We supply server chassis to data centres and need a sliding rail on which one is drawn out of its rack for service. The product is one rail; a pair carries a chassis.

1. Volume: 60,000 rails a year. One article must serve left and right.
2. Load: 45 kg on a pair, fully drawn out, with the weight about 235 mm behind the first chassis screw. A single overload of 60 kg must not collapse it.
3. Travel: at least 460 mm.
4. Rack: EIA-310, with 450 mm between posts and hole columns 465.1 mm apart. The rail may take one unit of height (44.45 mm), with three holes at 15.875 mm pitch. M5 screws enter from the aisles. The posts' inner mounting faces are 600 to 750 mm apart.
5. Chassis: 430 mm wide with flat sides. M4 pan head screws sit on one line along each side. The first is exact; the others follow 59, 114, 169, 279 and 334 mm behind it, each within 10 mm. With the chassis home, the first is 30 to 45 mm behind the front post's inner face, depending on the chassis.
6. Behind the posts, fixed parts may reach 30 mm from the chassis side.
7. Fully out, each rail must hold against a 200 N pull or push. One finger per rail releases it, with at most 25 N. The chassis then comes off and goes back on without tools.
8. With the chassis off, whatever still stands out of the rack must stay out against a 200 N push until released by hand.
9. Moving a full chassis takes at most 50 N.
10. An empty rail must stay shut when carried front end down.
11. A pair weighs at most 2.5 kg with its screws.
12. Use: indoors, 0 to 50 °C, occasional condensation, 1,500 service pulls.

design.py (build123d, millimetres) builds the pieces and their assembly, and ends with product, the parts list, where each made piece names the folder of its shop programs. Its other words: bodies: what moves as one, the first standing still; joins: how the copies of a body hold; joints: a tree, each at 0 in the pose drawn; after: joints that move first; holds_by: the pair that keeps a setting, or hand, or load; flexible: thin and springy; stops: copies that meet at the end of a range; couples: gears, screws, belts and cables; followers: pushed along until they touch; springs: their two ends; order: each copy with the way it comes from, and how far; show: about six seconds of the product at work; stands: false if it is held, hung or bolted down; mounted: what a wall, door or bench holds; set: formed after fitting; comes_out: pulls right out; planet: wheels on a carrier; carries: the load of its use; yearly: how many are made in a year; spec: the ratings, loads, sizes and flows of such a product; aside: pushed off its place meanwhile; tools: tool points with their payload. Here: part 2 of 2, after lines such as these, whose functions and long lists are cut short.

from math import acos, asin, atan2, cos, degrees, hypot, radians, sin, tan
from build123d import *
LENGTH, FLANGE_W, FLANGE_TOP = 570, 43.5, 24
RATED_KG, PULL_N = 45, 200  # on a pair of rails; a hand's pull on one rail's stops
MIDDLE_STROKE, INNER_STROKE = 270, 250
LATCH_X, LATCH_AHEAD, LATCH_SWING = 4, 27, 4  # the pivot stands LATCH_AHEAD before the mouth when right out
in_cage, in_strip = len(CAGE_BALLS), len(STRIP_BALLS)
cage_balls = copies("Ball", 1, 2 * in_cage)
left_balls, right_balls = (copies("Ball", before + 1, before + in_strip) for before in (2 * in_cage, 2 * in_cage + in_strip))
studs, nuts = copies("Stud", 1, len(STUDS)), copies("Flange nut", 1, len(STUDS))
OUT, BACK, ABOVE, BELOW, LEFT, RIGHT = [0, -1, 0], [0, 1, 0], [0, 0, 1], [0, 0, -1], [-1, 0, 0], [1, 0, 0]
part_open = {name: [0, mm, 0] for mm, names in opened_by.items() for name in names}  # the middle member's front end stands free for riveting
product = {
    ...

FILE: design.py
    "order": [
        {"group": "cage", "steps": [
            {"put": ["Ball cage-1"]},
            {"put": cage_balls[:in_cage], "from": LEFT, "travel": 5},
            {"put": cage_balls[in_cage:], "from": RIGHT, "travel": 5}]},
        {"group": "inner", "steps": [
            {"put": ["Inner member-1"]},
            {"put": ["Stop pin-1", "Stop pin-2"], "from": ABOVE, "travel": 10},
            {"put": ["Latch-1"], "from": ABOVE, "travel": 10},
            {"put": ["Lever spring-1"], "from": ABOVE, "travel": 10},
            {"put": ["Pivot rivet-1"], "from": ABOVE, "travel": 10}]},
        {"group": "outer", "steps": [
            {"put": ["Outer member-1"]},
            {"put": studs, "from": BELOW, "travel": 20}]},
        {"put": ["@cage"]},
        {"put": ["Middle member-1"], "from": BACK, "travel": 400},
        {"put": ["Middle lock-1"], "path": [[0, -2, 0], [0, 0, -12]]},
        {"put": ["Lock spring-1"], "from": BELOW, "travel": 12},
        {"put": ["Lock rivet-1"], "from": BELOW, "travel": 12},
        {"put": ["Ball strip-1"], "from": LEFT, "travel": 5},
        {"put": ["Ball strip-2"], "from": RIGHT, "travel": 5},
        {"put": left_balls, "from": LEFT, "travel": 5},
        {"put": right_balls, "from": RIGHT, "travel": 5},
        {"put": ["@outer"], "from": OUT, "travel": 510},
        {"put": ["Bumper-1"], "from": BELOW, "travel": 12},
        {"put": ["Lead-in-1"], "from": OUT, "travel": 55},
        {"put": ["Stop plate-1"], "from": ABOVE, "travel": 12, "aside": part_open},
        {"put": ["Plate rivet-1", "Plate rivet-2"], "from": BELOW, "travel": 12, "aside": part_open},
        {"put": ["@inner"], "from": OUT, "travel": 510},  # with the latch pressed
        {"put": ["Front bracket-1"], "from": ABOVE, "travel": 20},
        {"put": ["Rear bracket-1"], "from": ABOVE, "travel": 20},
        {"put": nuts, "from": ABOVE, "travel": 15},
    ],
    "carries": [{"on": ["Inner member-1"], "newtons": round(RATED_KG * 9.81 / 2), "way": LEFT}],  # in the rack the rail stands on edge
    "spec": {
        "size": [FLANGE_W, LENGTH, FLANGE_TOP],
        "grams": 1100,  # half of the kit, with its screws
        "rated_kg": RATED_KG,
        "loads": [{"joint": joint, "newtons": PULL_N} for joint in ("middle", "inner")],
        "mates": [["Front bracket-1", "rack 19 rail"], ["Rear bracket-1", "rack 19 rail"]],
        "swap": {"pull": OUT, "grip": "Inner member-1", "release": "latch", "tools": False},  # the hands hold the chassis on it
    },
    "stands": False,
    "mounted": ["Front bracket-1", "Rear bracket-1"],
    "show": [
        {"move": {"middle": MIDDLE_STROKE}, "seconds": 1.3},
        {"move": {"inner": INNER_STROKE}, "seconds": 1.3},
        {"move": {"latch": LATCH_SWING}, "seconds": 0.4},
        {"move": {"inner": 0, "latch": 0}, "seconds": 1.2},
        {"move": {"middle": 0}, "seconds": 1.2},
        {"move": {"depth": 150}, "seconds": 0.7},
        {"move": {"depth": 0}, "seconds": 0.7},
    ],
}
